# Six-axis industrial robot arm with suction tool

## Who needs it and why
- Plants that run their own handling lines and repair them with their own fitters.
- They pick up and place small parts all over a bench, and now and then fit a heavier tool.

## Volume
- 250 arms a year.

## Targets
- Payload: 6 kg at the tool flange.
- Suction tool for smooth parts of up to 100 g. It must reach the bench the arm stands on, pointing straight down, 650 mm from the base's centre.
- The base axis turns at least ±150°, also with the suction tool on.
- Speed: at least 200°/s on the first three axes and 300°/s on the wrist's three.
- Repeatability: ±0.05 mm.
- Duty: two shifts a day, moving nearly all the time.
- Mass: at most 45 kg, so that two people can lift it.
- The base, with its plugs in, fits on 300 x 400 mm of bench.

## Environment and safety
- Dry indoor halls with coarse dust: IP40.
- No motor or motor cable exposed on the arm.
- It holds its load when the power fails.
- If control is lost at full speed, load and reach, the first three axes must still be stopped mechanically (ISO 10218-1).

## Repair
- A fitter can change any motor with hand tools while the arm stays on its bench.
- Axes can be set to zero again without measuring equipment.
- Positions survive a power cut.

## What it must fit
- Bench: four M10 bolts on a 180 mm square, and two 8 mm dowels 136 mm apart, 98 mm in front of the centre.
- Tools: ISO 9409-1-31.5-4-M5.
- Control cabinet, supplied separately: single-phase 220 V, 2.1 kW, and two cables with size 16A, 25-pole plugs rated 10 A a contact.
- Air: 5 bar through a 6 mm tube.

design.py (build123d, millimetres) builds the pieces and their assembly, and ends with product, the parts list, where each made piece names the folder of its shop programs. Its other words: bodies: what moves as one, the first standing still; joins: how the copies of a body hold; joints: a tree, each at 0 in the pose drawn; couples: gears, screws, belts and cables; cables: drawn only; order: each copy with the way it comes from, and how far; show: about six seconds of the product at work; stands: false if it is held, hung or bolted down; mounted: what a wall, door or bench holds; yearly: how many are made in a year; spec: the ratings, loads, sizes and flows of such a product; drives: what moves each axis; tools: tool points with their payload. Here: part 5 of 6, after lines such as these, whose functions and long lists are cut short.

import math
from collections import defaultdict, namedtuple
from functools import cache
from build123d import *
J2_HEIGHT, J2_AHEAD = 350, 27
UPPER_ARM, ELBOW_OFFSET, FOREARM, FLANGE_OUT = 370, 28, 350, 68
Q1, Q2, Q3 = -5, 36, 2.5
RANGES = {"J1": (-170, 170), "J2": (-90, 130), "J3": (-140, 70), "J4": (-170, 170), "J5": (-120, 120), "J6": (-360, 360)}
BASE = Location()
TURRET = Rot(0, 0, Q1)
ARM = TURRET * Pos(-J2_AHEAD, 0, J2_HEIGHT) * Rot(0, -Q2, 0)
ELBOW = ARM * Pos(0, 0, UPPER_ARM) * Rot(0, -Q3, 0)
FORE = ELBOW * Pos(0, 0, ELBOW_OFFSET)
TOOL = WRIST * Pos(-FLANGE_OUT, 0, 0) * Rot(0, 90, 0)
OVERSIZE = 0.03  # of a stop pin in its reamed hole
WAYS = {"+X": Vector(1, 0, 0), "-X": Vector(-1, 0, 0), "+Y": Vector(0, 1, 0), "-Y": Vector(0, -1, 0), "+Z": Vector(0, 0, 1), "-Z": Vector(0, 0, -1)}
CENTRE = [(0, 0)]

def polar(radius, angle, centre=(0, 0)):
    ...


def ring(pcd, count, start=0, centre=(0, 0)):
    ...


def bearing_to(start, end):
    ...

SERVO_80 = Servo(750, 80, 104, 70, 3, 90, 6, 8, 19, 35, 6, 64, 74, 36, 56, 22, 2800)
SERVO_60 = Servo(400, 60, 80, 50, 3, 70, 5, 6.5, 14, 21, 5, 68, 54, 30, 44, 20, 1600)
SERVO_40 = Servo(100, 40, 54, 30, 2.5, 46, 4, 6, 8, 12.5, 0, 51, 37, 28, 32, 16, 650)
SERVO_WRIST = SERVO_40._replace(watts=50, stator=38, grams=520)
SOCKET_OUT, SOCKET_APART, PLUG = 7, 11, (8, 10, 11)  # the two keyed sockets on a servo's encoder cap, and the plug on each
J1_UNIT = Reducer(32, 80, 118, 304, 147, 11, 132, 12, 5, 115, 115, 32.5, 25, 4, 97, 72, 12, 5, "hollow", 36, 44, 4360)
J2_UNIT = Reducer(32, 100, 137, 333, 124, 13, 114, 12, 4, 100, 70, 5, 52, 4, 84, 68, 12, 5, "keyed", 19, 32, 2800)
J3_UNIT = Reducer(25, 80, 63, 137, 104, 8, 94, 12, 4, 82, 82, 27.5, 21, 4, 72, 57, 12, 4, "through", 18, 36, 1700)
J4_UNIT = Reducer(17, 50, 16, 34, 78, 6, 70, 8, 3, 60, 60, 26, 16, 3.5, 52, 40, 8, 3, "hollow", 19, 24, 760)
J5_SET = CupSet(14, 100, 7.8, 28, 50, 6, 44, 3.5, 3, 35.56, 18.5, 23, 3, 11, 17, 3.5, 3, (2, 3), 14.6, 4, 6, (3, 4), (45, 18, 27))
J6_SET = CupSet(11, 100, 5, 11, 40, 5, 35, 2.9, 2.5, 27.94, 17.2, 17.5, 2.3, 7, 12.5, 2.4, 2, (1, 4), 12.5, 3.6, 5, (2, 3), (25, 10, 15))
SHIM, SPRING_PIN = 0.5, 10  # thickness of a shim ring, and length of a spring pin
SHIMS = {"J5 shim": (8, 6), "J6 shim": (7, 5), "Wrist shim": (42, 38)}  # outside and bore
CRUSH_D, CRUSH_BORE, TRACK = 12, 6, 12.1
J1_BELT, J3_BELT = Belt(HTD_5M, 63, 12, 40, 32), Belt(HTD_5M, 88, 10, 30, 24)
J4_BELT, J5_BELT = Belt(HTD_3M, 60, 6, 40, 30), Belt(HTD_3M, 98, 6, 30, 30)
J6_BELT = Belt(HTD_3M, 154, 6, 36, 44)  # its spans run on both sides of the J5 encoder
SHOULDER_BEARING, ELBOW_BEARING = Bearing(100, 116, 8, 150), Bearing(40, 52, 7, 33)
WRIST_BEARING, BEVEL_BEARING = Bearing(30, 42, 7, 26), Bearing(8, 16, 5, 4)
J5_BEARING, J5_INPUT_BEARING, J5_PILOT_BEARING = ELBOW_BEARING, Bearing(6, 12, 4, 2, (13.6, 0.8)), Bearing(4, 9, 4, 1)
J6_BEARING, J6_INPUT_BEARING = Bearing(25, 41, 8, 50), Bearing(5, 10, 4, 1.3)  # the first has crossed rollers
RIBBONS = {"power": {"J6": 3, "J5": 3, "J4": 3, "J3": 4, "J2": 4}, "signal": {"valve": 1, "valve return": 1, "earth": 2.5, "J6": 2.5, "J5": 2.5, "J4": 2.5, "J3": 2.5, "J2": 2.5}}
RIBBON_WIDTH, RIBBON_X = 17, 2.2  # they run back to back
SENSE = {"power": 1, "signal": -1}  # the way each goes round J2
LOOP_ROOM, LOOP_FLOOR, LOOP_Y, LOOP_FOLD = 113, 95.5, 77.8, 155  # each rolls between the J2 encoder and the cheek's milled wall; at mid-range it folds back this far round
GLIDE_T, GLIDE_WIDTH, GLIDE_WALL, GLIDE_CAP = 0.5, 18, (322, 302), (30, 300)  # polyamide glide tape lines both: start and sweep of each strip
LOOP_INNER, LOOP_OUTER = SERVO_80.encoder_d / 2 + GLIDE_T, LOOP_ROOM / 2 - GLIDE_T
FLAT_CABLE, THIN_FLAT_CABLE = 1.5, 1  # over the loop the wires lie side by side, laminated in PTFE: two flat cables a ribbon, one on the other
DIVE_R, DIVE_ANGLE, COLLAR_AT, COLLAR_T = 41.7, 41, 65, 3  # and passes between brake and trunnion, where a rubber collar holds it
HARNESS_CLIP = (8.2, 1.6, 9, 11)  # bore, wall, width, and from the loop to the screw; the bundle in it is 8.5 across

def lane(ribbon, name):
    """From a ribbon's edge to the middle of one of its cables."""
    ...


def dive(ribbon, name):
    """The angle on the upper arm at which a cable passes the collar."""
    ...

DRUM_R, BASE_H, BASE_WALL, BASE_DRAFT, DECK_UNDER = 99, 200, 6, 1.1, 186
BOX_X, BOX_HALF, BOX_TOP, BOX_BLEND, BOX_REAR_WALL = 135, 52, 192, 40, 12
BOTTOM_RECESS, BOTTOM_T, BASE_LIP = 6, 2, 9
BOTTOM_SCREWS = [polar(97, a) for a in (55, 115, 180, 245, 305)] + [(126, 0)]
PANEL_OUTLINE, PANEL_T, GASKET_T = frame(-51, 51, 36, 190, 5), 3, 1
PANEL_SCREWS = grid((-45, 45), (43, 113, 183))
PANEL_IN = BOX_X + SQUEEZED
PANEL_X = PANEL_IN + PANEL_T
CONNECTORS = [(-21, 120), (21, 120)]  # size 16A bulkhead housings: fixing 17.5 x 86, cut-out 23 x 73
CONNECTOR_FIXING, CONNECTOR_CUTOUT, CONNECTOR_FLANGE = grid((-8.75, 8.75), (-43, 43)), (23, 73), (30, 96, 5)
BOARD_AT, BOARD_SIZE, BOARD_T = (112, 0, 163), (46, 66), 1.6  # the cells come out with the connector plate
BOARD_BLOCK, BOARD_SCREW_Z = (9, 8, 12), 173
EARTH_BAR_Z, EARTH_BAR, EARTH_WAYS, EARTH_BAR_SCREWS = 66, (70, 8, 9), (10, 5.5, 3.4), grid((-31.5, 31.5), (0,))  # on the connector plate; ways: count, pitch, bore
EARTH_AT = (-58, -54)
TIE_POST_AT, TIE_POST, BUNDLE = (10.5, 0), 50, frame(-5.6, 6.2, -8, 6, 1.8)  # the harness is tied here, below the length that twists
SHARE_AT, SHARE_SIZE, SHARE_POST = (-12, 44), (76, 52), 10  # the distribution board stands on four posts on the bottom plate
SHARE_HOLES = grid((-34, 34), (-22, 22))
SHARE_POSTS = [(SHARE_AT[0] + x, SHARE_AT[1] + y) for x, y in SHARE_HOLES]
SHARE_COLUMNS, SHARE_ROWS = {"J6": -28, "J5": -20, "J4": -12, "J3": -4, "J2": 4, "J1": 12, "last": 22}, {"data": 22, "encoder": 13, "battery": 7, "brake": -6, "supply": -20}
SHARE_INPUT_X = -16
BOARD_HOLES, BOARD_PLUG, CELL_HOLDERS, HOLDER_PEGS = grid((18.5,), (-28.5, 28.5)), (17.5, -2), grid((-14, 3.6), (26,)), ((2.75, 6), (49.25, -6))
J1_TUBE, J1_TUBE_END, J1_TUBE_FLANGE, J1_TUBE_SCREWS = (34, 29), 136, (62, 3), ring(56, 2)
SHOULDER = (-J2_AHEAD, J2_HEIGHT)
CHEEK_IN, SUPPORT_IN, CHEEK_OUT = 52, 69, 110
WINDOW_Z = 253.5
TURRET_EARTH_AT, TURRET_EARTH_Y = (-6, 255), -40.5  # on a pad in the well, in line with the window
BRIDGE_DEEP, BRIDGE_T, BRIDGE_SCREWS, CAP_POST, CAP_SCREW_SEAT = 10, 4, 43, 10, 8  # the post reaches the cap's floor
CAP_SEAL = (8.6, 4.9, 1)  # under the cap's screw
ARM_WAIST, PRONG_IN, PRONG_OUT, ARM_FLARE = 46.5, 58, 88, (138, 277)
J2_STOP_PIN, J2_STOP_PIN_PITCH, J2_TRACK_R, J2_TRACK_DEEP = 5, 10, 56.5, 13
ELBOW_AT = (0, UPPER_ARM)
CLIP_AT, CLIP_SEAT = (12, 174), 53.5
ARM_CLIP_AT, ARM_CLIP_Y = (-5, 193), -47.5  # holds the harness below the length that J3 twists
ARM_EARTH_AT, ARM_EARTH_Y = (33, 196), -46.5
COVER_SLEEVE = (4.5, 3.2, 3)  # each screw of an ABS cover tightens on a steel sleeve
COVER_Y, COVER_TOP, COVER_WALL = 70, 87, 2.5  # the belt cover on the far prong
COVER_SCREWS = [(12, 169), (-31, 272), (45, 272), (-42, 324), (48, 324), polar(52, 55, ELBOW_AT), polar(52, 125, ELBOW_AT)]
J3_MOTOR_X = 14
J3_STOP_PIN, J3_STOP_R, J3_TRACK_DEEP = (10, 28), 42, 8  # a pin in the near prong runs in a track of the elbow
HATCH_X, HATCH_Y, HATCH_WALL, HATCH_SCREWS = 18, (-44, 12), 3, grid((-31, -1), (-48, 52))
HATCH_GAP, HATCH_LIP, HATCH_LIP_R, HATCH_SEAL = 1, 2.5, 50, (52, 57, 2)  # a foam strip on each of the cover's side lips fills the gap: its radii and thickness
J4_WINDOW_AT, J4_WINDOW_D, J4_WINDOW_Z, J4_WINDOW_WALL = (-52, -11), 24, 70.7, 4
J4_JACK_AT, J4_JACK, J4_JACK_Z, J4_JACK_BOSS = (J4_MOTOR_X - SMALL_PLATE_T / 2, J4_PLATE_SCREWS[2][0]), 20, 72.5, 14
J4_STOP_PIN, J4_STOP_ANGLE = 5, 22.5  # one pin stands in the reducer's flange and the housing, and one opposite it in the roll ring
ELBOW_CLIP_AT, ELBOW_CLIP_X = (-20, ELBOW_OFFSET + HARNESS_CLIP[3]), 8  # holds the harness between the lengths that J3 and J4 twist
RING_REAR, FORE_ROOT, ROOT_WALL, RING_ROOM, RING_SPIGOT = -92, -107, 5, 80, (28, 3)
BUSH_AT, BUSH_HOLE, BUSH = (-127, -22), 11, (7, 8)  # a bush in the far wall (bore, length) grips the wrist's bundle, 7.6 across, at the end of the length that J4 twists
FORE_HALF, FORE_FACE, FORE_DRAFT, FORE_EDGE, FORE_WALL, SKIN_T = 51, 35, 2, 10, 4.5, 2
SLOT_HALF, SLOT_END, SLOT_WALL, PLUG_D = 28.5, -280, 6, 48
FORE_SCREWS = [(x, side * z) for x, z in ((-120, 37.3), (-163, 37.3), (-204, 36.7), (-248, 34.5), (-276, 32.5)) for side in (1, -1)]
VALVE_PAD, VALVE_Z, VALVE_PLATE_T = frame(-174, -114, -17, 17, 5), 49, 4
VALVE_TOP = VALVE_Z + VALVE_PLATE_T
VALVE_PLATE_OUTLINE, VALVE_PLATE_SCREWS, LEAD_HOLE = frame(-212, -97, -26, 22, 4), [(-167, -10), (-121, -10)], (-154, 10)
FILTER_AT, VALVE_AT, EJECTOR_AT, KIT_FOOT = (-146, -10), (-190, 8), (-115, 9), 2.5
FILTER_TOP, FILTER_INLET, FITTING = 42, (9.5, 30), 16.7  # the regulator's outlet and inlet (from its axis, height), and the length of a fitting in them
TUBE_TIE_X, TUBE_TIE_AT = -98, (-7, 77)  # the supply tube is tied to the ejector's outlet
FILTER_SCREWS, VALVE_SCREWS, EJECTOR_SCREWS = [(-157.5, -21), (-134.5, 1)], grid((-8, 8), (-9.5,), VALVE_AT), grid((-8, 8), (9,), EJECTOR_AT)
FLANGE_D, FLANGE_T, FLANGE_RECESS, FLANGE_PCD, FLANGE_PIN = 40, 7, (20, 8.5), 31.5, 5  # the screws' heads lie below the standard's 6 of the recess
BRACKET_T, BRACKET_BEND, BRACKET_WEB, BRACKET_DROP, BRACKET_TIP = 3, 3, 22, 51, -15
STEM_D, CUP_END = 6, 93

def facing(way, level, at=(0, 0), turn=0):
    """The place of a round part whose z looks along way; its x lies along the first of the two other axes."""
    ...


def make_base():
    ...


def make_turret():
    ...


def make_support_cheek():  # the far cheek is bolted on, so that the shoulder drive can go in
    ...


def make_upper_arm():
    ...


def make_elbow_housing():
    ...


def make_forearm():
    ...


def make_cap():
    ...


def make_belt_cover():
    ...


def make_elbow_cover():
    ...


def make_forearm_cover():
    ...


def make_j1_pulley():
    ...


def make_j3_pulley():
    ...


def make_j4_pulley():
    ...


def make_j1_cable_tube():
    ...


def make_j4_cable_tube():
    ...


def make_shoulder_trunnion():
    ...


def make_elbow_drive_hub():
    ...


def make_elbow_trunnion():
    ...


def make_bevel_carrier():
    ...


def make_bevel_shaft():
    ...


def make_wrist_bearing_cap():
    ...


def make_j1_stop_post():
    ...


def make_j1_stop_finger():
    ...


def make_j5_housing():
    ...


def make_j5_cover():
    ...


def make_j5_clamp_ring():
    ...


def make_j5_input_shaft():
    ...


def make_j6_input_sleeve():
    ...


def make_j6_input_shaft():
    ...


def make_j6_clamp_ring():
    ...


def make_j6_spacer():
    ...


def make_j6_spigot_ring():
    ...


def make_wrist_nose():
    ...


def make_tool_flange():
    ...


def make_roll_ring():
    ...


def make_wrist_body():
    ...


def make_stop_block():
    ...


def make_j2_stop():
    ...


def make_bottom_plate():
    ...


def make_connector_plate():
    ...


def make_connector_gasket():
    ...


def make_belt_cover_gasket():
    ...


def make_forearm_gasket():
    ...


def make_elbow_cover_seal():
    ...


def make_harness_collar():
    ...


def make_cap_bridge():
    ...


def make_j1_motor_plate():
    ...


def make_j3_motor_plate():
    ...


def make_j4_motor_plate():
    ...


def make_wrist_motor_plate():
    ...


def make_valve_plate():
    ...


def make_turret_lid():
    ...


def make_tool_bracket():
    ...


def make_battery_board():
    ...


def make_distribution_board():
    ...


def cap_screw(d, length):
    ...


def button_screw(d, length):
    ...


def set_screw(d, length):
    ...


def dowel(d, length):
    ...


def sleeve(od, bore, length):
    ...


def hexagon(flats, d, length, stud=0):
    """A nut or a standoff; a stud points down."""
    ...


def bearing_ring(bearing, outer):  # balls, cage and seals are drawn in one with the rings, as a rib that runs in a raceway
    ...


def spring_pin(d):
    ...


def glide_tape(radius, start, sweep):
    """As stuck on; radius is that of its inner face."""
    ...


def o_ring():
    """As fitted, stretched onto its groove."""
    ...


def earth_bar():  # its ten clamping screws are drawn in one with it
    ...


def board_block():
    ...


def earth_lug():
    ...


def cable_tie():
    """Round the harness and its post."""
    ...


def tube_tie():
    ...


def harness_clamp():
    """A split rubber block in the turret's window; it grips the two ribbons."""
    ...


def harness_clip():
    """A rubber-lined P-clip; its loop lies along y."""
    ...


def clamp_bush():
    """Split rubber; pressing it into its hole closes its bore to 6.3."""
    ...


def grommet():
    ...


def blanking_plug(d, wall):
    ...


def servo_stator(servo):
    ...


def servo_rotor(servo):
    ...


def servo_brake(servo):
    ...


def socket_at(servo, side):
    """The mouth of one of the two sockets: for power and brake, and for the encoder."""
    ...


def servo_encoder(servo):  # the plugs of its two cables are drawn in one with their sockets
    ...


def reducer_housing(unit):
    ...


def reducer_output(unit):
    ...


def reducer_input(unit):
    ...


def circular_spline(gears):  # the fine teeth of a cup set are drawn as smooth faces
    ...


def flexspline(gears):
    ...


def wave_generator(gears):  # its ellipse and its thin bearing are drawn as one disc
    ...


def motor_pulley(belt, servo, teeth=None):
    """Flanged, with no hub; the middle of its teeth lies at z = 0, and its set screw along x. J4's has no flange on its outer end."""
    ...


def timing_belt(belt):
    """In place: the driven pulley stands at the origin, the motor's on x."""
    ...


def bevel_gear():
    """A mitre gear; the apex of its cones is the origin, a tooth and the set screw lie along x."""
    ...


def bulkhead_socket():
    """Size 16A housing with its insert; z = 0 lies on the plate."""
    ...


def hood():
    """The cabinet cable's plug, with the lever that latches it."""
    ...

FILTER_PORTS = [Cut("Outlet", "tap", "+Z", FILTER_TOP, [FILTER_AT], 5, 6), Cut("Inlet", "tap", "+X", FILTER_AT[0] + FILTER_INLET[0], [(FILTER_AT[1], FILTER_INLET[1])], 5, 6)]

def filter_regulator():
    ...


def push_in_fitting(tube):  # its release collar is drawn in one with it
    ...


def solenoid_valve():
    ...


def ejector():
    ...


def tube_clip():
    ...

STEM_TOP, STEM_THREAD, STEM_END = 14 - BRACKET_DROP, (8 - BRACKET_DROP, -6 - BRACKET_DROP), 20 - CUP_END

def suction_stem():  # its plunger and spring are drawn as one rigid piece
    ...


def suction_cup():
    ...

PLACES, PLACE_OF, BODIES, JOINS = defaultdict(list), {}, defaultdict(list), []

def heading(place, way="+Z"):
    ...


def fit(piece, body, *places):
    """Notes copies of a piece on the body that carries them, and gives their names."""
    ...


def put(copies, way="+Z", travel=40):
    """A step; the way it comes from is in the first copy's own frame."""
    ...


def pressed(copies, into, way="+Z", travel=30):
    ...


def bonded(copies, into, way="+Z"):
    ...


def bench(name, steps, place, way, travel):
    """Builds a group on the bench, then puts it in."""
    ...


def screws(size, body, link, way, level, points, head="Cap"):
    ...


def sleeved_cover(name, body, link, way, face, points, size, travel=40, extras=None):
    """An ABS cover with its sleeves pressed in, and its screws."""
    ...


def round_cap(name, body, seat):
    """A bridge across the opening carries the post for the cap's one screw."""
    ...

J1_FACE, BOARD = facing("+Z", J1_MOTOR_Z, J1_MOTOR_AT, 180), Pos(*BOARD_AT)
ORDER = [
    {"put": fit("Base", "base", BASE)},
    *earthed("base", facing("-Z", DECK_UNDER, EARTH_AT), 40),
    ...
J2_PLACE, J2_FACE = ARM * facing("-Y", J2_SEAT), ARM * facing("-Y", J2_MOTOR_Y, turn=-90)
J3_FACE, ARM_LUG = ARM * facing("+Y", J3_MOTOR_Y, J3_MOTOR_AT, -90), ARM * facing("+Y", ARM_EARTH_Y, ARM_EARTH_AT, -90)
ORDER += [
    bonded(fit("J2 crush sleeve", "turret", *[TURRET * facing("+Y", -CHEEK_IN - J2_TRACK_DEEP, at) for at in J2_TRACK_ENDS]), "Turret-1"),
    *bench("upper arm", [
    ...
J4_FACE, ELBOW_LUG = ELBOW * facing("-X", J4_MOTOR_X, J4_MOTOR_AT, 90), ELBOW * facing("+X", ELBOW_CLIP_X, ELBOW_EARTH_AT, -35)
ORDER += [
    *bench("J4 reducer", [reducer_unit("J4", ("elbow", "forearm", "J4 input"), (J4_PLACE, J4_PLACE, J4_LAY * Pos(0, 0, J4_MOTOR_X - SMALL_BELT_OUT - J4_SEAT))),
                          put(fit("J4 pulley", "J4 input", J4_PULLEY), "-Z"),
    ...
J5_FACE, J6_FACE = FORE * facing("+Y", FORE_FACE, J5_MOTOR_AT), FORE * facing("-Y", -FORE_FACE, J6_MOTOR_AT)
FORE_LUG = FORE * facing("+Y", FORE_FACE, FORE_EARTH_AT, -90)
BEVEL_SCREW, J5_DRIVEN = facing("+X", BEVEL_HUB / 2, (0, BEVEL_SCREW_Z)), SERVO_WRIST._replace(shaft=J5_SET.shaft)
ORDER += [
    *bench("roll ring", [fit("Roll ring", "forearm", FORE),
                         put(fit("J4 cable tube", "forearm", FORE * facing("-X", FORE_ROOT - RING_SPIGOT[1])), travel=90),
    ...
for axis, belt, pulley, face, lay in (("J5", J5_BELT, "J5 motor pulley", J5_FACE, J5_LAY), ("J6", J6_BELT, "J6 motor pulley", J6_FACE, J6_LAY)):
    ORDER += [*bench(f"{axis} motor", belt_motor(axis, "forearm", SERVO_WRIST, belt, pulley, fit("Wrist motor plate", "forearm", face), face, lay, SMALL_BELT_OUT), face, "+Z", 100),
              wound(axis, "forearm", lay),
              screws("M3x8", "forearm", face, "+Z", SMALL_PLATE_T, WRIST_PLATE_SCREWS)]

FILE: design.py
# ---------------------------------------------------------------- covers, connectors and the bottom plate
SOCKETS, BAR_SEAT = [facing("+X", PANEL_X, at) for at in CONNECTORS], facing("-X", PANEL_IN, (0, EARTH_BAR_Z))
SHARE = Pos(*SHARE_AT, BOTTOM_RECESS + SHARE_POST)
for side in (FORE, FORE * Rot(180, 0, 0)):
    ORDER += [put(fit("Forearm gasket", "forearm", side * facing("-Y", -FORE_FACE))), *sleeved_cover("Forearm cover", "forearm", side, "-Y", -FORE_FACE, FORE_SCREWS, "M3x8")]
HATCH_SEALS = [bonded(fit("Elbow cover seal", "elbow", ELBOW * facing(way, level)), "Elbow cover-1")
               for way, level in (("-Y", HATCH_Y[0] + HATCH_SEAL[2] - 0.5), ("+Y", HATCH_Y[1] - HATCH_SEAL[2] + 0.5))]
ORDER += [
    *sleeved_cover("Elbow cover", "elbow", ELBOW, "+X", HATCH_X, HATCH_SCREWS, "M3x10", 60, HATCH_SEALS),
    put(fit("Belt cover gasket", "upper arm", ARM * facing("-Y", COVER_Y + GASKET_T)), "-Z"),
    *sleeved_cover("Belt cover", "upper arm", ARM, "+Y", COVER_Y, COVER_SCREWS, "M3x10"),
    *round_cap("Elbow cap", "upper arm", ARM * facing("-Y", -PRONG_OUT, ELBOW_AT)),
    *round_cap("Shoulder cap", "turret", TURRET * facing("-Y", -CHEEK_OUT, SHOULDER)),
    *round_cap("Shoulder cap", "turret", TURRET * facing("+Y", CHEEK_OUT, SHOULDER)),
    put(fit("Connector gasket", "base", facing("+X", BOX_X))),
    *bench("connector plate", [
        fit("Connector plate", "base", facing("+X", PANEL_IN)),
        put(fit("Board block", "base", *[Pos(PANEL_IN, y, BOARD_AT[2] + BOARD_T) for _, y in BOARD_HOLES]), "-X"),
        screws("M3x10", "base", BASE, "-X", PANEL_IN - BOARD_BLOCK[0] + 2, [(y, BOARD_SCREW_Z) for _, y in BOARD_HOLES]),
        put(fit("Battery board", "base", BOARD), "-Z"),
        screws("M3x6", "base", BOARD, "-Z", 0, BOARD_HOLES, "Button"),
        put(fit("Earth bar", "base", BAR_SEAT)),
        screws("M3x12", "base", BAR_SEAT, "+Z", EARTH_BAR[2], EARTH_BAR_SCREWS)], BASE, "+X", 60),
    screws("M4x10", "base", BASE, "+X", PANEL_X, PANEL_SCREWS),
    *[put(fit("Bulkhead socket", "base", socket) + fit("Cable hood", "base", socket)) for socket in SOCKETS],
    *[screws("M3x8", "base", socket, "+Z", CONNECTOR_FLANGE[2], CONNECTOR_FIXING) for socket in SOCKETS],
    *bench("bottom plate", [
        fit("Bottom plate", "base", Pos(0, 0, BOTTOM_RECESS - BOTTOM_T)),
        put(fit("Tie post", "base", Pos(*TIE_POST_AT, BOTTOM_RECESS) * Rot(0, 0, 90))),
        screws("M4x8", "base", BASE, "-Z", BOTTOM_RECESS - BOTTOM_T, [TIE_POST_AT], "Button"),
        put(fit("Board post", "base", *[Pos(*at, BOTTOM_RECESS) for at in SHARE_POSTS])),
        screws("M3x6", "base", BASE, "-Z", BOTTOM_RECESS - BOTTOM_T, SHARE_POSTS, "Button"),
        put(fit("Distribution board", "base", SHARE)),
        screws("M3x6", "base", SHARE, "+Z", BOARD_T, SHARE_HOLES, "Button"),
        {"put": fit("Cable tie", "base", Pos(0, 0, BOTTOM_RECESS + TIE_POST - 10)), "in_place": "tied"}], BASE, "-Z", 70),
    screws("M4x8", "base", BASE, "-Z", BOTTOM_RECESS - BOTTOM_T, BOTTOM_SCREWS, "Button")]
# One ring of each support bearing is set in retaining compound. The other floats, so it doesn't fight the reducer's bearing, and the joint comes apart.
JOINS += [[f"{piece}-1", f"{seat}-1", "glue"] for piece, seat in (("Shoulder bearing outer ring", "Support cheek"), ("Elbow bearing outer ring", "Elbow housing"),
                                                                 ("J5 bearing outer ring", "Wrist body"), ("Wrist bearing inner ring", "Bevel carrier"), ("J4 cable tube", "Roll ring"))]
JOINS += [["Cable tie-1", "Tie post-1", "tie"], ["Tube tie-1", "Ejector-1", "tie"], ["Harness collar-1", "Shoulder trunnion-1", "press"]]

# ---------------------------------------------------------------- vacuum kit and suction tool
VALVE_DECK, CLIP = FORE * Pos(0, 0, VALVE_TOP), ARM * facing("+X", CLIP_SEAT, CLIP_AT)
THIN_NUT = 3.2
ORDER += [
    put(fit("Valve plate", "forearm", FORE * Pos(0, 0, VALVE_Z))),
    screws("M4x8", "forearm", VALVE_DECK, "+Z", 0, VALVE_PLATE_SCREWS),
    pressed(fit("Lead grommet", "forearm", VALVE_DECK * Pos(*LEAD_HOLE)), "Valve plate-1"),
    *[step for name, points in (("Solenoid valve", VALVE_SCREWS), ("Ejector", EJECTOR_SCREWS), ("Filter regulator", FILTER_SCREWS))
      for step in (put(fit(name, "forearm", VALVE_DECK), travel=70), screws("M3x6", "forearm", VALVE_DECK, "+Z", KIT_FOOT, points))],
    *[put(fit(f"{port.name} fitting", "forearm", VALVE_DECK * facing(port.way, port.level, *port.at)), travel=15) for port in FILTER_PORTS],
    {"put": fit("Tube tie", "forearm", FORE), "in_place": "tied"},
    put(fit("Tube clip", "upper arm", CLIP)),
    screws("M4x8", "upper arm", CLIP, "+Z", 2.5, CENTRE),
    put(fit("Tool bracket", "flange", TOOL), "-Z"),
    screws("M5x10", "flange", TOOL, "-Z", -BRACKET_T, ring(FLANGE_PCD, 4, 45)),
    *bench("suction stem", [fit("Suction stem", "flange", TOOL),
                            put(fit("Stem nut", "flange", TOOL * Pos(0, 0, -BRACKET_DROP - THIN_NUT))),
                            pressed(fit("Suction cup", "flange", TOOL), "Suction stem-1", "-Z")], TOOL, "-Z", 30),
    put(fit("Stem nut", "flange", TOOL * Pos(0, 0, BRACKET_T - BRACKET_DROP)), travel=16)]


def copies(piece, shape):
    return [place * shape for place in PLACES[piece]]


# ================================================================ cables and tubes
LINKS = {"base": BASE, "turret": TURRET, "upper arm": ARM, "elbow": ELBOW, "forearm": FORE, "flange": TOOL}
BEND = 3.1  # bend radius in diameters


def on(body, *points, radius=None):
    return [(body, (LINKS[body] * Pos(*point)).position, *[radius] * bool(radius)) for point in points]


def cable(d, finish, corners):
    """Rounds the corners of a run; a corner may name a radius of its own."""
    legs = [(b[1] - a[1]).normalized() for a, b in zip(corners, corners[1:])]
    through = [[*corners[0], legs[0]]]
    for (body, corner, *radius), before, after in zip(corners[1:], legs, legs[1:]):
        reach = (radius or [BEND * d])[0] * math.tan(math.radians(before.get_angle(after)) / 2)
        for point, way in ((corner - before * reach, before), (corner + after * reach, after)):
            through += [[body, point, way]] * ((point - through[-1][1]).length > 0.5)
    through.append([*corners[-1], legs[-1]])
    return {"d": d, "finish": finish, "through": [[body, list(point), list(way)] for body, point, way in through]}


def hose(d, finish, points):
    """A tube that sweeps freely through its points."""
    legs = [(b[1] - a[1]).normalized() for a, b in zip(points, points[1:])]
    spans = [(b[1] - a[1]).length for a, b in zip(points, points[1:])]
    ways = [legs[0]] + [(before * m + after * n).normalized() for before, after, n, m in zip(legs, legs[1:], spans, spans[1:])] + [legs[-1]]
    return {"d": d, "finish": finish, "through": [[body, list(point), list(way)] for (body, point), way in zip(points, ways)]}


def beside(middle, offset):
    """The corners of one cable of a bundle; offset is its place at the bundle's start."""
    legs = [(b[1] - a[1]).normalized() for a, b in zip(middle, middle[1:])]
    corners = []
    for (body, corner, *radius), before, after in zip(middle, legs[:1] + legs, legs + legs[-1:]):
        shift = offset - before * (offset.dot(before + after) / before.dot(before + after))
        corners.append((body, corner + shift, *[r - offset.dot((after - before * before.dot(after)).normalized()) for r in radius]))
        offset = shift - after * shift.dot(after)
    return corners


def plugged(body, face, servo, side, way, lead):
    """The last straight of a cable, into its plug from above (x), from the side (y) or from along the motor (z)."""
    centre, out = socket_at(servo, side) + (PLUG[0] / 2, 0, 0), WAYS["+" + way] * (side if way == "Y" else 1)
    return [(body, (face * Pos(centre + out * (PLUG["XYZ".index(way)] / 2 + length))).position) for length in (lead, 0)]


INSERT_X, DOWN_X, FLOOR_Z, PE_Z, FAN_Z = PANEL_X - 9, 113.5, BOTTOM_RECESS + 4.5, CONNECTORS[0][1] + 33, 36
# Where the harness twists, its wires are fine-stranded (0.05) and lie loose in a greased PTFE sleeve, and no length takes more than 360 degrees a metre.
# J1 twists the 500 from the cable tie, round one open turn and up the tube, to the clamp in the turret's window: 340 degrees a metre.
J1_TWIST = (on("base", (0, 0, BOTTOM_RECESS + TIE_POST - 10)) + on("base", (0, 0, 78), radius=24) + on("base", (0, -55, 82), (-66, -55, 87), (-66, 55, 95), (0, 55, 100), radius=30)
            + on("base", (0, 0, 104), radius=24) + on("base", (0, 0, J1_TUBE_END)))
# The power bundle goes down from its connector and round the floor in a bight, which lets the connector plate come out by 100
BIGHT = on("base", (3, 0, BOTTOM_RECESS + TIE_POST), (3, 0, FLOOR_Z), (-42, 0, FLOOR_Z), (-42, -62, FLOOR_Z), (40, -62, FLOOR_Z), (86, -35, FLOOR_Z), (DOWN_X, -31, FLOOR_Z),
           (DOWN_X, CONNECTORS[0][0], 80), (DOWN_X, *CONNECTORS[0]), (INSERT_X, *CONNECTORS[0]))
TURRET_EARTH_LANE = Vector(0, -6.6, 0)


def in_bundle(ribbon, name):
    """A cable's place in the round bundle of J1."""
    return Vector(SENSE[ribbon] * (1.6 + 2.7 * (list(RIBBONS[ribbon]).index(name) % 2)), 0.62 * (lane(ribbon, name) - RIBBON_WIDTH / 2), 0)


def in_bight(place):
    """From the near connector to the corner under the cable tie."""
    return beside(BIGHT, place - Vector(3, 0, 0))[:0:-1]


def at_bar(way, lead=12):
    """The first straight of a wire, out of a way of the earth bar."""
    count, pitch, _ = EARTH_WAYS
    return on("base", *[(PANEL_IN - out, (way - (count - 1) / 2) * pitch, EARTH_BAR_Z) for out in (2, EARTH_BAR[2] + lead)])


def at_board(x, y, top=FAN_Z):
    """The first straight of a cable, out of its plug on the distribution board."""
    return on("base", *[(SHARE_AT[0] + x, SHARE_AT[1] + y, z) for z in (SHARE.position.Z + BOARD_T, top)])


def from_board(x, y, place, top=FAN_Z):
    return at_board(x, y, top) + on("base", (place.X, place.Y, top))


def to_board(start, apart, x, y):
    """A lead from the connector plate, along the far side of the floor and into its plug; apart: its place beside the others."""
    return start + on("base", (DOWN_X, 33 + apart, FLOOR_Z), (86, 36 + apart, FLOOR_Z), (48, 58 + apart, FLOOR_Z), (36, 58 + apart, 52)) + at_board(x, y, 52)[::-1]


def coiled(body, centre, radius, y, start, end):
    """The corners of a run that lies on a circle about J2."""
    count = math.ceil(abs(end - start) / 60)
    step = (end - start) / count
    spots = [polar(radius / math.cos(math.radians(step / 2)), start + step * (k + 0.5), centre) for k in range(count)]
    return [(*corner, radius) for corner in on(body, *[(x, y, z) for x, z in spots])]


def touching(radius, point, sense):
    """The angle at which a straight from a point meets a circle about the origin."""
    return bearing_to((0, 0), point) % 360 + sense * math.degrees(math.acos(radius / math.hypot(*point)))


def to_cheek(ribbon, name):
    """From the cable tie through J1 and the turret's window, and up the support cheek."""
    place, x, y, z = in_bundle(ribbon, name), SENSE[ribbon] * RIBBON_X, LOOP_Y + lane(ribbon, name), WINDOW_Z + RIBBON_WIDTH / 2 - lane(ribbon, name)
    return (beside(J1_TWIST, place)[1:] + on("turret", (place.X, place.Y, z), radius=24)
            + on("turret", (x, 48, z), (x, y - 2.3, z), (x, y - 2.3, 276), (x, y, 285), (x, y, FLAT_FROM)))


def layer(ribbon, name):
    """The thickness of a cable where it is flat, and how far its middle lies from the glide tape."""
    inner, thin = name in ("J4", "J5", "J6"), "valve" in name or ribbon == "power" and RIBBONS[ribbon][name] < 4
    thick = THIN_FLAT_CABLE if thin else FLAT_CABLE
    return thick, FLAT_CABLE * inner + thick / 2


# At J2 a flat ribbon runs along the cheek's wall, folds back and lies on the motor's encoder cap. The fold's radius is 8.7 times the thickness of the outer
# flat cable, and 7.7 or 11.7 times that of the inner one. Its length doesn't change: the fold rolls 0.35 as far as the arm turns.
FLAT_FROM = 290


def rolling(ribbon, name, end):
    """Round the rolling loop toward end, a point of the arm."""
    sense, x, y, off = SENSE[ribbon], SENSE[ribbon] * RIBBON_X, LOOP_Y + lane(ribbon, name), layer(ribbon, name)[1]
    outer, inner, middle = LOOP_OUTER - off, LOOP_INNER + off, sum(RANGES["J2"]) / 2
    fold, bend = 270 + middle + sense * LOOP_FOLD + (Q2 - middle) * LOOP_INNER / (LOOP_INNER + LOOP_OUTER), (outer - inner) / 2
    mouth = (x + J2_AHEAD, -math.sqrt(outer ** 2 + 14 ** 2 - (x + J2_AHEAD) ** 2))
    turns = [polar(bend, fold + 90 * sense, polar(radius, fold, SHOULDER)) for radius in (outer, inner)]
    return (on("turret", (x, y, FLAT_FROM), (x, y, J2_HEIGHT + mouth[1])) + coiled("turret", SHOULDER, outer, y, touching(outer, mouth, sense), fold)
            + on("turret", *[(u, y, v) for u, v in turns], radius=bend)
            + coiled("upper arm", (0, 0), inner, y, fold - Q2, touching(inner, end, sense)) + on("upper arm", (end[0], y, end[1])))


def to_j2(ribbon, start):
    lead, mouth = plugged("upper arm", J2_FACE, SERVO_80, SENSE[ribbon], "Y", 13)
    x, _, z = (ARM.inverse() * Pos(lead[1])).position
    return [cable(RIBBONS[ribbon]["J2"], FINISHES[ribbon], start + to_cheek(ribbon, "J2")), cable(FLAT_CABLE, FINISHES[ribbon], rolling(ribbon, "J2", (x, z)) + [mouth])]


def over_shoulder(ribbon, name, finish, start, end):
    """One unbroken cable: round up to the loop, flat over it, and round again through the collar, round the J2 brake, along the motor's top and up the throat."""
    sense, d, at, lying = SENSE[ribbon], RIBBONS[ribbon][name], polar(DIVE_R, dive(ribbon, name)), SERVO_80.brake_d / 2 + 2.1
    y, top, thick = 57 - lane(ribbon, name), (SENSE[ribbon] * (3 + lane(ribbon, name)), 44.5), layer(ribbon, name)[0]
    *flat, corner = rolling(ribbon, name, at)
    flat += [("upper arm", corner[1] + (flat[-1][1] - corner[1]).normalized() * 14)]
    below = start + to_cheek(ribbon, name)
    above = ([flat[-1], corner] + on("upper arm", (at[0], y, at[1])) + coiled("upper arm", (0, 0), lying, y, touching(lying, at, sense), touching(lying, top, -sense) + 360 * (sense > 0))
             + on("upper arm", (top[0], y, top[1]), (top[0], 6, top[1]), (top[0], 6, 85)) + end)
    if d == thick:
        return [cable(d, finish, below[:-1] + flat[1:-1] + above[1:])]
    return [cable(d, finish, below), cable(thick, finish, flat), cable(d, finish, above)]


# J3 twists the 300 between the two clips, which are closed with J3 at the middle of its range: 350 degrees a metre. J4 twists the 495 from the elbow's clip,
# round a coil in the forearm, to the clamp bush: 345 degrees a metre. No twist or pull reaches a plug.
CLIP_RISE = HARNESS_CLIP[0] / 2 + HARNESS_CLIP[1]
ARM_LOOP, ELBOW_LOOP = (ARM_CLIP_AT[0] - HARNESS_CLIP[3], ARM_CLIP_Y + CLIP_RISE), ELBOW_CLIP_X + CLIP_RISE
J3_TWIST = (on("forearm", (FORE_ROOT, 0, 0)) + on("elbow", (ELBOW_LOOP, 0, ELBOW_OFFSET), (ELBOW_LOOP, -34, ELBOW_OFFSET), (5, -46, 4), radius=14)
            + on("upper arm", (2, -73, UPPER_ARM + 4), radius=14) + on("upper arm", (-2, -73, 346), (-42, -73, 312), (56, -73, 291), (-17, -62, 240), (*ARM_LOOP, 206), (*ARM_LOOP, 178), radius=17)
            + on("upper arm", (-10, -22, 135)))
J4_TWIST = (on("forearm", (FORE_ROOT, 0, 0)) + on("forearm", (-120, 0, 0), (-150, 18, -8), (-149, 21, 29), radius=16)
            + on("forearm", (-145, -23, 29), (-141, -23, -29), (-137, 23, -29), (-133, 23, 29), (-129, -23, 29), (BUSH_AT[0], -23, BUSH_AT[1]), radius=22)
            + on("forearm", (BUSH_AT[0], 45.5, BUSH_AT[1])))


def twisted(in_j3, in_j4=None):
    """The corners of a cable that lies at (radius, angle) in the bundles of J3 and J4."""
    places = [Vector(heading(FORE, "+Y")) * y + Vector(heading(FORE)) * z for y, z in (polar(*in_j3), polar(*in_j4 or in_j3))]
    return beside(J3_TWIST, places[0])[:0:-1] + beside(J4_TWIST, places[1])[1:] * bool(in_j4)


def to_valve(side):
    """Out of the bush, in again at the J6 window, and up through the grommet."""
    run = [(-157, 45.5, -17), (-157, LEAD_HOLE[1], -17), (-157, LEAD_HOLE[1], 26), (*LEAD_HOLE, 33), (*LEAD_HOLE, VALVE_TOP + 12), (VALVE_AT[0] + 17, VALVE_AT[1], VALVE_TOP + 8)]
    return twisted((3.5, 90 - 90 * side), (0.5, 90 - 90 * side)) + on("forearm", *[(x + side / 2, y, z) for x, y, z in run])


FINISHES, EARTH = {"power": "orange plastic", "signal": "green plastic"}, "#9acd32 plastic"
J1_LANE, EARTH_D = Vector(3, -10.5, 0), RIBBONS["signal"]["earth"]
CABLES = []
for ribbon, sizes in RIBBONS.items():
    finish, sense = FINISHES[ribbon], SENSE[ribbon]
    starts = {name: in_bight(in_bundle(ribbon, name)) if sense > 0 else from_board(SHARE_COLUMNS[name], SHARE_ROWS["encoder"], in_bundle(ribbon, name)) for name in sizes if name in SHARE_COLUMNS}
    j1_plug = plugged("base", J1_FACE, SERVO_80, sense, "Y", 22)
    j1_start = in_bight(J1_LANE)[:4] + on("base", (86, -27, FLOOR_Z), (62, -36, FLOOR_Z)) if sense > 0 else at_board(SHARE_COLUMNS["J1"], SHARE_ROWS["encoder"], 42) + on("base", (j1_plug[0][1].X, 40, 42))
    ends = {"J3": on("upper arm", (J3_MOTOR_X + sense * 14, 26, 128), (J3_MOTOR_X + sense * 8, 18, 165)) + plugged("upper arm", J3_FACE, SERVO_60, -sense, "Z", 30),
            "J4": twisted((2.75, 30 * sense))[:-1] + on("elbow", (ELBOW_LOOP + 2.4, 1, ELBOW_OFFSET + 1.4 * sense)) + plugged("elbow", J4_FACE, SERVO_40, sense, "X", 13),
            "J5": twisted((2.75, 150 * sense), (2.3, 144 * sense)) + on("forearm", (-200, 45.5, -24 - 1.5 * sense)) + plugged("forearm", J5_FACE, SERVO_WRIST, -sense, "Z", 79),
            "J6": twisted((2.75, 90 * sense), (2.3, 72 * sense)) + plugged("forearm", J6_FACE, SERVO_WRIST, sense, "X" if sense > 0 else "Y", 11)}
    CABLES += [cable(sizes["J2"], finish, j1_start + j1_plug), *to_j2(ribbon, starts["J2"]), *[part for name, end in ends.items() for part in over_shoulder(ribbon, name, finish, starts[name], end)]]
for pin, (name, finish) in enumerate((("valve", "red plastic"), ("valve return", "black plastic"))):
    CABLES += over_shoulder("signal", name, finish, from_board(SHARE_COLUMNS["last"], SHARE_ROWS["brake"] - 2.5 * pin, in_bundle("signal", name)), to_valve(1 - 2 * pin))
LINK_EARTH, LUG_END = twisted((0, 0), (2.3, 0)), [Pos(14 + out, 0, 2) for out in (10, 0)]
CABLES += [
    # Earth bar, from the near end: base, turret, the three links, the six motors' fourth wires, and the feed from the near connector
    cable(EARTH_D, EARTH, at_bar(0) + in_bight(Vector(3, 8, 0))[3:6] + on("base", (-30, -76, FLOOR_Z), (-36, -76, 150)) + [("base", (facing("-Z", DECK_UNDER, EARTH_AT) * end).position) for end in LUG_END]),
    cable(EARTH_D, EARTH, at_bar(1) + in_bight(TURRET_EARTH_LANE)[3:] + beside(J1_TWIST, TURRET_EARTH_LANE)[1:]
          + on("turret", (0, TURRET_EARTH_LANE.Y, 232), (19, -20, TURRET_EARTH_AT[1]), *[(TURRET_EARTH_AT[0] + out, TURRET_EARTH_Y + 2, TURRET_EARTH_AT[1]) for out in (24, 14)])),
    *over_shoulder("signal", "earth", EARTH, at_bar(2) + in_bight(in_bundle("signal", "earth") + Vector(3, 0, 0))[3:-1] + on("base", in_bundle("signal", "earth") + Vector(0, 0, FLOOR_Z)),
                   LINK_EARTH + [("forearm", (FORE_LUG * end).position) for end in LUG_END]),
    # The links' earth wire runs unbroken to the forearm; a tail is crimped onto it at each clip, so that no lug carries another link's earth
    cable(EARTH_D, EARTH, on("upper arm", (*ARM_LOOP, ARM_CLIP_AT[1]), (*ARM_LOOP, ARM_CLIP_AT[1] - 12), (ARM_LOOP[0], -36, 160), (ARM_EARTH_AT[0], -38, 160)) + [("upper arm", (ARM_LUG * end).position) for end in LUG_END]),
    cable(EARTH_D, EARTH, on("elbow", (ELBOW_LOOP, ELBOW_CLIP_AT[0], ELBOW_OFFSET), (ELBOW_LOOP + 6, 2, ELBOW_OFFSET - 2)) + [("elbow", (ELBOW_LUG * end).position) for end in LUG_END]),
    *[cable(1.5, EARTH, [("base", in_bight(place)[1][1] - Vector(0, 0, 16)), *at_bar(3 + k, 7)[::-1]])
      for k, place in enumerate([in_bundle("power", name) for name in RIBBONS["power"]][::-1] + [J1_LANE])],
    cable(3, EARTH, on("base", (INSERT_X, CONNECTORS[0][0], PE_Z), (DOWN_X + 4, CONNECTORS[0][0], PE_Z), (DOWN_X + 4, 0, 110)) + at_bar(9, 10)[::-1]),
    # Distribution board: the data and supply leads from the far connector, the battery's two wires, and the brake pair of each power bundle
    *[cable(4, "grey plastic", to_board(on("base", (INSERT_X, CONNECTORS[1][0] + apart, CONNECTORS[1][1]), (DOWN_X, CONNECTORS[1][0] + apart, CONNECTORS[1][1])), apart, SHARE_INPUT_X, SHARE_ROWS[row]))
      for row, apart in (("data", 4.2), ("supply", 0))],
    *[cable(1.6, finish, to_board(on("base", *[(BOARD_AT[0] + BOARD_PLUG[0], BOARD_PLUG[1] - 2.5 * pin, z) for z in (BOARD_AT[2], 140)], (DOWN_X, 14 - 1.7 * pin, 100)), -3 - 1.7 * pin,
                                  SHARE_COLUMNS["last"], SHARE_ROWS["battery"] - 2 * pin)) for pin, finish in enumerate(("red plastic", "black plastic"))],
    *[cable(2, "grey plastic", from_board(SHARE_COLUMNS[name], SHARE_ROWS["brake"], in_bundle("power", name), FAN_Z - 3) + beside(J1_TWIST, in_bundle("power", name))[:1]) for name in RIBBONS["power"]],
    cable(2, "grey plastic", at_board(SHARE_COLUMNS["J1"], SHARE_ROWS["brake"], FAN_Z - 3) + plugged("base", J1_FACE, SERVO_80, 1, "Z", 8)),

    hose(6, "#2f8fe0 plastic", on("forearm", *[(FILTER_AT[0] + FILTER_INLET[0] + FITTING + out, FILTER_AT[1], VALVE_TOP + FILTER_INLET[1]) for out in (0, 2)], (TUBE_TIE_X, *TUBE_TIE_AT))
         + on("elbow", (-60, -9, 86), (0, -8, 77), (36, -8, 62), (74, -8, 16))
         + on("upper arm", (89, -8, 327), (85, -4, 255), *[(CLIP_SEAT + 7, 1, CLIP_AT[1] + along) for along in (10, 0, -10)], (68, -22, 54)) + on("base", (171, -70, 251), (250, -85, 50), (330, -85, 3), (350, -85, 3))),
    hose(4, "black plastic", on("forearm", *[(*FILTER_AT, VALVE_TOP + FILTER_TOP + FITTING + out) for out in (0, 2)], (-180, -8, 136), (-216, -4, 140), (-238, 0, 124), (-247, 4, 98), (-242, VALVE_AT[1], 71),
                                *[(VALVE_AT[0] - out, VALVE_AT[1], VALVE_TOP + 5.5) for out in (26, 23)])),
    cable(4, "grey plastic", on("forearm", (VALVE_AT[0] - 4, VALVE_AT[1], VALVE_TOP + 20), (VALVE_AT[0] - 4, VALVE_AT[1], VALVE_TOP + 38), (EJECTOR_AT[0] - 6, EJECTOR_AT[1], VALVE_TOP + 38), (EJECTOR_AT[0] - 6, EJECTOR_AT[1], VALVE_TOP + 23))),
    hose(4, "#ece8dc plastic", on("forearm", *[(EJECTOR_AT[0] + out, EJECTOR_AT[1], VALVE_TOP + 7) for out in (22, 24)], (-72, 30, 58), (-88, 60, 20), (-102, 60, -45), (-135, 52, -90), (-218, 45, -98), (-299, 38, -68))
         + on("flange", (6, 33, 2), (-2, 15, -14), (0, 0, STEM_TOP + 3), (0, 0, STEM_TOP)))]


if __name__ == "__main__":
    assembly = Compound(children=[
        *copies("Base", make_base()),  # Base
        *copies("J1 pulley", make_j1_pulley()),  # J1 pulley
        *copies("J1 motor plate", make_j1_motor_plate()),  # J1 motor plate
        *copies("Stop block", make_stop_block()),  # Stop block
        *copies("J1 stop post", make_j1_stop_post()),  # J1 stop post
        *copies("J1 stop finger", make_j1_stop_finger()),  # J1 stop finger
        *copies("Turret", make_turret()),  # Turret
        *copies("J1 cable tube", make_j1_cable_tube()),  # J1 cable tube
        *copies("Turret lid", make_turret_lid()),  # Turret lid
        *copies("Upper arm", make_upper_arm()),  # Upper arm
        *copies("J2 stop", make_j2_stop()),  # J2 stop
        *copies("Shoulder trunnion", make_shoulder_trunnion()),  # Shoulder trunnion
        *copies("Support cheek", make_support_cheek()),  # Support cheek
        *copies("Harness collar", make_harness_collar()),  # Harness collar
        *copies("J3 motor plate", make_j3_motor_plate()),  # J3 motor plate
        *copies("J4 pulley", make_j4_pulley()),  # J4 pulley
        *copies("J4 motor plate", make_j4_motor_plate()),  # J4 motor plate
        *copies("Elbow housing", make_elbow_housing()),  # Elbow housing
        *copies("Elbow drive hub", make_elbow_drive_hub()),  # Elbow drive hub
        *copies("Elbow trunnion", make_elbow_trunnion()),  # Elbow trunnion
        *copies("J3 pulley", make_j3_pulley()),  # J3 pulley
        *copies("Roll ring", make_roll_ring()),  # Roll ring
        *copies("J4 cable tube", make_j4_cable_tube()),  # J4 cable tube
        *copies("Forearm", make_forearm()),  # Forearm
        *copies("Wrist body", make_wrist_body()),  # Wrist body
        *copies("J5 housing", make_j5_housing()),  # J5 housing
        *copies("J5 clamp ring", make_j5_clamp_ring()),  # J5 clamp ring
        *copies("J5 input shaft", make_j5_input_shaft()),  # J5 input shaft
        *copies("J5 cover", make_j5_cover()),  # J5 cover
        *copies("Bevel carrier", make_bevel_carrier()),  # Bevel carrier
        *copies("Bevel shaft", make_bevel_shaft()),  # Bevel shaft
        *copies("Wrist bearing cap", make_wrist_bearing_cap()),  # Wrist bearing cap
        *copies("J6 input shaft", make_j6_input_shaft()),  # J6 input shaft
        *copies("J6 input sleeve", make_j6_input_sleeve()),  # J6 input sleeve
        *copies("J6 clamp ring", make_j6_clamp_ring()),  # J6 clamp ring
        *copies("J6 spacer", make_j6_spacer()),  # J6 spacer
        *copies("J6 spigot ring", make_j6_spigot_ring()),  # J6 spigot ring
        *copies("Wrist nose", make_wrist_nose()),  # Wrist nose
        *copies("Tool flange", make_tool_flange()),  # Tool flange
        *copies("Wrist motor plate", make_wrist_motor_plate()),  # Wrist motor plate
        *copies("Forearm cover", make_forearm_cover()),  # Forearm cover
        *copies("Forearm gasket", make_forearm_gasket()),  # Forearm gasket
        *copies("Elbow cover", make_elbow_cover()),  # Elbow cover
        *copies("Elbow cover seal", make_elbow_cover_seal()),  # Elbow cover seal
        *copies("Belt cover", make_belt_cover()),  # Belt cover
        *copies("Belt cover gasket", make_belt_cover_gasket()),  # Belt cover gasket
        *copies("Elbow cap", make_cap()),  # Elbow cap
        *copies("Cap bridge", make_cap_bridge()),  # Cap bridge
        *copies("Shoulder cap", make_cap()),  # Shoulder cap
        *copies("Connector gasket", make_connector_gasket()),  # Connector gasket
        *copies("Connector plate", make_connector_plate()),  # Connector plate
        *copies("Battery board", make_battery_board()),  # Battery board
        *copies("Distribution board", make_distribution_board()),  # Distribution board
        *copies("Bottom plate", make_bottom_plate()),  # Bottom plate
        *copies("Valve plate", make_valve_plate()),  # Valve plate
        *copies("Tool bracket", make_tool_bracket()),  # Tool bracket
        *copies("Earth lug", earth_lug()),  # Earth lug
        *copies("J1 reducer housing", reducer_housing(J1_UNIT)),  # J1 reducer housing
        *copies("J1 reducer output", reducer_output(J1_UNIT)),  # J1 reducer output
        *copies("J1 reducer wave generator", reducer_input(J1_UNIT)),  # J1 reducer wave generator
        *copies("Servo 750 W stator", servo_stator(SERVO_80)),  # Servo 750 W stator
        *copies("Servo 750 W brake", servo_brake(SERVO_80)),  # Servo 750 W brake
        *copies("Servo 750 W encoder", servo_encoder(SERVO_80)),  # Servo 750 W encoder
        *copies("Servo 750 W rotor", servo_rotor(SERVO_80)),  # Servo 750 W rotor
        *copies("J1 motor pulley", motor_pulley(J1_BELT, SERVO_80)),  # J1 motor pulley
        *copies("J1 belt", timing_belt(J1_BELT)),  # J1 belt
        *copies("J2 crush sleeve", sleeve(CRUSH_D, CRUSH_BORE, J2_TRACK_DEEP)),  # J2 crush sleeve
        *copies("J3 crush sleeve", sleeve(CRUSH_D, CRUSH_BORE, J3_TRACK_DEEP)),  # J3 crush sleeve
        *copies("J2 reducer housing", reducer_housing(J2_UNIT)),  # J2 reducer housing
        *copies("J2 reducer output", reducer_output(J2_UNIT)),  # J2 reducer output
        *copies("J2 reducer wave generator", reducer_input(J2_UNIT)),  # J2 reducer wave generator
        *copies("Shoulder bearing outer ring", bearing_ring(SHOULDER_BEARING, True)),  # Shoulder bearing outer ring
        *copies("Shoulder bearing inner ring", bearing_ring(SHOULDER_BEARING, False)),  # Shoulder bearing inner ring
        *copies("Wall glide tape", glide_tape(LOOP_OUTER, *GLIDE_WALL)),  # Wall glide tape
        *copies("Encoder glide tape", glide_tape(LOOP_INNER - GLIDE_T, *GLIDE_CAP)),  # Encoder glide tape
        *copies("Harness clamp", harness_clamp()),  # Harness clamp
        *copies("Harness clip", harness_clip()),  # Harness clip
        *copies("Clamp bush", clamp_bush()),  # Clamp bush
        *copies("Servo 400 W stator", servo_stator(SERVO_60)),  # Servo 400 W stator
        *copies("Servo 400 W brake", servo_brake(SERVO_60)),  # Servo 400 W brake
        *copies("Servo 400 W encoder", servo_encoder(SERVO_60)),  # Servo 400 W encoder
        *copies("Servo 400 W rotor", servo_rotor(SERVO_60)),  # Servo 400 W rotor
        *copies("J3 motor pulley", motor_pulley(J3_BELT, SERVO_60)),  # J3 motor pulley
        *copies("J4 reducer housing", reducer_housing(J4_UNIT)),  # J4 reducer housing
        *copies("J4 reducer output", reducer_output(J4_UNIT)),  # J4 reducer output
        *copies("J4 reducer wave generator", reducer_input(J4_UNIT)),  # J4 reducer wave generator
        *copies("Servo 100 W stator", servo_stator(SERVO_40)),  # Servo 100 W stator
        *copies("Servo 100 W brake", servo_brake(SERVO_40)),  # Servo 100 W brake
        *copies("Servo 100 W encoder", servo_encoder(SERVO_40)),  # Servo 100 W encoder
        *copies("Servo 100 W rotor", servo_rotor(SERVO_40)),  # Servo 100 W rotor
        *copies("Servo 50 W stator", servo_stator(SERVO_WRIST)),  # Servo 50 W stator
        *copies("Servo 50 W brake", servo_brake(SERVO_WRIST)),  # Servo 50 W brake
        *copies("Servo 50 W encoder", servo_encoder(SERVO_WRIST)),  # Servo 50 W encoder
        *copies("Servo 50 W rotor", servo_rotor(SERVO_WRIST)),  # Servo 50 W rotor
        *copies("J4 motor pulley", motor_pulley(J4_BELT, SERVO_40)),  # J4 motor pulley
        *copies("J3 reducer housing", reducer_housing(J3_UNIT)),  # J3 reducer housing
        *copies("J3 reducer output", reducer_output(J3_UNIT)),  # J3 reducer output
        *copies("J3 reducer wave generator", reducer_input(J3_UNIT)),  # J3 reducer wave generator
        *copies("Elbow bearing outer ring", bearing_ring(ELBOW_BEARING, True)),  # Elbow bearing outer ring
        *copies("Elbow bearing inner ring", bearing_ring(ELBOW_BEARING, False)),  # Elbow bearing inner ring
        *copies("J4 belt", timing_belt(J4_BELT)),  # J4 belt
        *copies("J3 belt", timing_belt(J3_BELT)),  # J3 belt
        *copies("Blanking plug", blanking_plug(PLUG_D, SLOT_WALL)),  # Blanking plug
        *copies("Window plug", blanking_plug(J4_WINDOW_D, J4_WINDOW_WALL)),  # Window plug
        *copies("J5 reducer circular spline", circular_spline(J5_SET)),  # J5 reducer circular spline
        *copies("J5 reducer flexspline", flexspline(J5_SET)),  # J5 reducer flexspline
        *copies("J5 reducer wave generator", wave_generator(J5_SET)),  # J5 reducer wave generator
        *copies("J5 bearing outer ring", bearing_ring(J5_BEARING, True)),  # J5 bearing outer ring
        *copies("J5 bearing inner ring", bearing_ring(J5_BEARING, False)),  # J5 bearing inner ring
        *copies("J5 pilot bearing outer ring", bearing_ring(J5_PILOT_BEARING, True)),  # J5 pilot bearing outer ring
        *copies("J5 pilot bearing inner ring", bearing_ring(J5_PILOT_BEARING, False)),  # J5 pilot bearing inner ring
        *copies("J5 input bearing outer ring", bearing_ring(J5_INPUT_BEARING, True)),  # J5 input bearing outer ring
        *copies("J5 input bearing inner ring", bearing_ring(J5_INPUT_BEARING, False)),  # J5 input bearing inner ring
        *copies("Bevel bearing outer ring", bearing_ring(BEVEL_BEARING, True)),  # Bevel bearing outer ring
        *copies("Bevel bearing inner ring", bearing_ring(BEVEL_BEARING, False)),  # Bevel bearing inner ring
        *copies("Mitre gear", bevel_gear()),  # Mitre gear
        *copies("Wrist bearing outer ring", bearing_ring(WRIST_BEARING, True)),  # Wrist bearing outer ring
        *copies("Wrist bearing inner ring", bearing_ring(WRIST_BEARING, False)),  # Wrist bearing inner ring
        *copies("Shim ring", sleeve(BEVEL_BEARING.bore + 2, BEVEL_BEARING.bore + 0.05, 1)),  # Shim ring
        *copies("J5 shim", sleeve(*SHIMS["J5 shim"], SHIM)),  # J5 shim
        *copies("J6 shim", sleeve(*SHIMS["J6 shim"], SHIM)),  # J6 shim
        *copies("Wrist shim", sleeve(*SHIMS["Wrist shim"], SHIM)),  # Wrist shim
        *copies("J5 motor pulley", motor_pulley(J5_BELT, SERVO_WRIST)),  # J5 motor pulley
        *copies("J5 pulley", motor_pulley(J5_BELT, J5_DRIVEN, J5_BELT.driven)),  # J5 pulley
        *copies("J6 pulley", motor_pulley(J6_BELT, SERVO_WRIST, J6_BELT.driven)),  # J6 pulley
        *copies("J6 motor pulley", motor_pulley(J6_BELT, SERVO_WRIST)),  # J6 motor pulley
        *copies("J6 reducer circular spline", circular_spline(J6_SET)),  # J6 reducer circular spline
        *copies("J6 reducer flexspline", flexspline(J6_SET)),  # J6 reducer flexspline
        *copies("J6 reducer wave generator", wave_generator(J6_SET)),  # J6 reducer wave generator
        *copies("J6 bearing outer ring", bearing_ring(J6_BEARING, True)),  # J6 bearing outer ring
        *copies("J6 bearing inner ring", bearing_ring(J6_BEARING, False)),  # J6 bearing inner ring
        *copies("J6 input bearing outer ring", bearing_ring(J6_INPUT_BEARING, True)),  # J6 input bearing outer ring
        *copies("J6 input bearing inner ring", bearing_ring(J6_INPUT_BEARING, False)),  # J6 input bearing inner ring
        *copies("J5 belt", timing_belt(J5_BELT)),  # J5 belt
        *copies("J6 belt", timing_belt(J6_BELT)),  # J6 belt
        *copies("Cap O-ring", o_ring()),  # Cap O-ring
        *copies("Cap post", hexagon(7, 4, CAP_POST, 4)),  # Cap post
        *copies("Bonded seal", sleeve(*CAP_SEAL)),  # Bonded seal
        *copies("Cover sleeve", sleeve(*COVER_SLEEVE)),  # Cover sleeve
        *copies("Board block", board_block()),  # Board block
        *copies("Earth bar", earth_bar()),  # Earth bar
        *copies("Board post", hexagon(5.5, 3, SHARE_POST)),  # Board post
        *copies("Bulkhead socket", bulkhead_socket()),  # Bulkhead socket
        *copies("Cable hood", hood()),  # Cable hood
        *copies("Tie post", hexagon(7, 4, TIE_POST)),  # Tie post
        *copies("Cable tie", cable_tie()),  # Cable tie
        *copies("Lead grommet", grommet()),  # Lead grommet
        *copies("Solenoid valve", solenoid_valve()),  # Solenoid valve
        *copies("Ejector", ejector()),  # Ejector
        *copies("Filter regulator", filter_regulator()),  # Filter regulator
        *copies("Inlet fitting", push_in_fitting(6)),  # Inlet fitting
        *copies("Outlet fitting", push_in_fitting(4)),  # Outlet fitting
        *copies("Tube tie", tube_tie()),  # Tube tie
        *copies("Tube clip", tube_clip()),  # Tube clip
        *copies("Suction stem", suction_stem()),  # Suction stem
        *copies("Stem nut", hexagon(10, STEM_D, THIN_NUT)),  # Stem nut
        *copies("Suction cup", suction_cup()),  # Suction cup
        *copies("Button screw M3x6", button_screw(3, 6)),  # Button screw M3x6
        *copies("Button screw M3x8", button_screw(3, 8)),  # Button screw M3x8
        *copies("Button screw M4x8", button_screw(4, 8)),  # Button screw M4x8
        *copies("Button screw M4x10", button_screw(4, 10)),  # Button screw M4x10
        *copies("Cap screw M2x16", cap_screw(2, 16)),  # Cap screw M2x16
        *copies("Cap screw M2.5x8", cap_screw(2.5, 8)),  # Cap screw M2.5x8
        *copies("Cap screw M2.5x10", cap_screw(2.5, 10)),  # Cap screw M2.5x10
        *copies("Cap screw M2.5x12", cap_screw(2.5, 12)),  # Cap screw M2.5x12
        *copies("Cap screw M3x6", cap_screw(3, 6)),  # Cap screw M3x6
        *copies("Cap screw M3x8", cap_screw(3, 8)),  # Cap screw M3x8
        *copies("Cap screw M3x10", cap_screw(3, 10)),  # Cap screw M3x10
        *copies("Cap screw M3x12", cap_screw(3, 12)),  # Cap screw M3x12
        *copies("Cap screw M3x14", cap_screw(3, 14)),  # Cap screw M3x14
        *copies("Cap screw M3x16", cap_screw(3, 16)),  # Cap screw M3x16
        *copies("Cap screw M4x8", cap_screw(4, 8)),  # Cap screw M4x8
        *copies("Cap screw M4x10", cap_screw(4, 10)),  # Cap screw M4x10
        *copies("Cap screw M4x12", cap_screw(4, 12)),  # Cap screw M4x12
        *copies("Cap screw M4x16", cap_screw(4, 16)),  # Cap screw M4x16
        *copies("Cap screw M4x20", cap_screw(4, 20)),  # Cap screw M4x20
        *copies("Cap screw M4x35", cap_screw(4, 35)),  # Cap screw M4x35
        *copies("Cap screw M5x8", cap_screw(5, 8)),  # Cap screw M5x8
        *copies("Cap screw M5x10", cap_screw(5, 10)),  # Cap screw M5x10
        *copies("Cap screw M5x12", cap_screw(5, 12)),  # Cap screw M5x12
        *copies("Cap screw M5x16", cap_screw(5, 16)),  # Cap screw M5x16
        *copies("Cap screw M5x20", cap_screw(5, 20)),  # Cap screw M5x20
        *copies("Cap screw M6x14", cap_screw(6, 14)),  # Cap screw M6x14
        *copies("Cap screw M6x16", cap_screw(6, 16)),  # Cap screw M6x16
        *copies("Cap screw M6x20", cap_screw(6, 20)),  # Cap screw M6x20
        *copies("Cap screw M8x35", cap_screw(8, 35)),  # Cap screw M8x35
        *copies("Dowel 3x16", dowel(3, 16)),  # Dowel 3x16
        *copies("Dowel 4x10", dowel(4, 10)),  # Dowel 4x10
        *copies("Dowel 4x16", dowel(4, 16)),  # Dowel 4x16
        *copies("Dowel 5x8", dowel(5, 8)),  # Dowel 5x8
        *copies("Dowel 5x14", dowel(5, 14)),  # Dowel 5x14
        *copies("Dowel 6x16", dowel(6, 16)),  # Dowel 6x16
        *copies("Spring pin 2.4x10", spring_pin(J6_SET.boss_hole)),  # Spring pin 2.4x10
        *copies("Spring pin 3.5x10", spring_pin(J5_SET.boss_hole)),  # Spring pin 3.5x10
        *copies("Set screw M2x3", set_screw(2, 3)),  # Set screw M2x3
        *copies("Set screw M3x3", set_screw(3, 3)),  # Set screw M3x3
        *copies("Set screw M3x4", set_screw(3, 4)),  # Set screw M3x4
        *copies("Set screw M3x6", set_screw(3, 6)),  # Set screw M3x6
        *copies("Set screw M4x6", set_screw(4, 6)),  # Set screw M4x6
        *copies("Set screw M4x20", set_screw(4, J4_JACK)),  # Set screw M4x20
        *copies("Stop pin 5x12", dowel(J4_STOP_PIN + OVERSIZE, 12)),  # Stop pin 5x12
        *copies("Stop pin 5x20", dowel(J4_STOP_PIN + OVERSIZE, 20)),  # Stop pin 5x20
        *copies("Stop pin 10x28", dowel(J3_STOP_PIN[0] + OVERSIZE, J3_STOP_PIN[1])),  # Stop pin 10x28
    ])


# ================================================================ the product
YELLOW, BLACK = "#f5b400 paint", "black paint"
# The castings are heat-treated to T6 before they are milled; their programs have no step for it
CAST, BAR, SHEET = "aluminium A356", "aluminium 6061-T6", "aluminium 5052-H32"
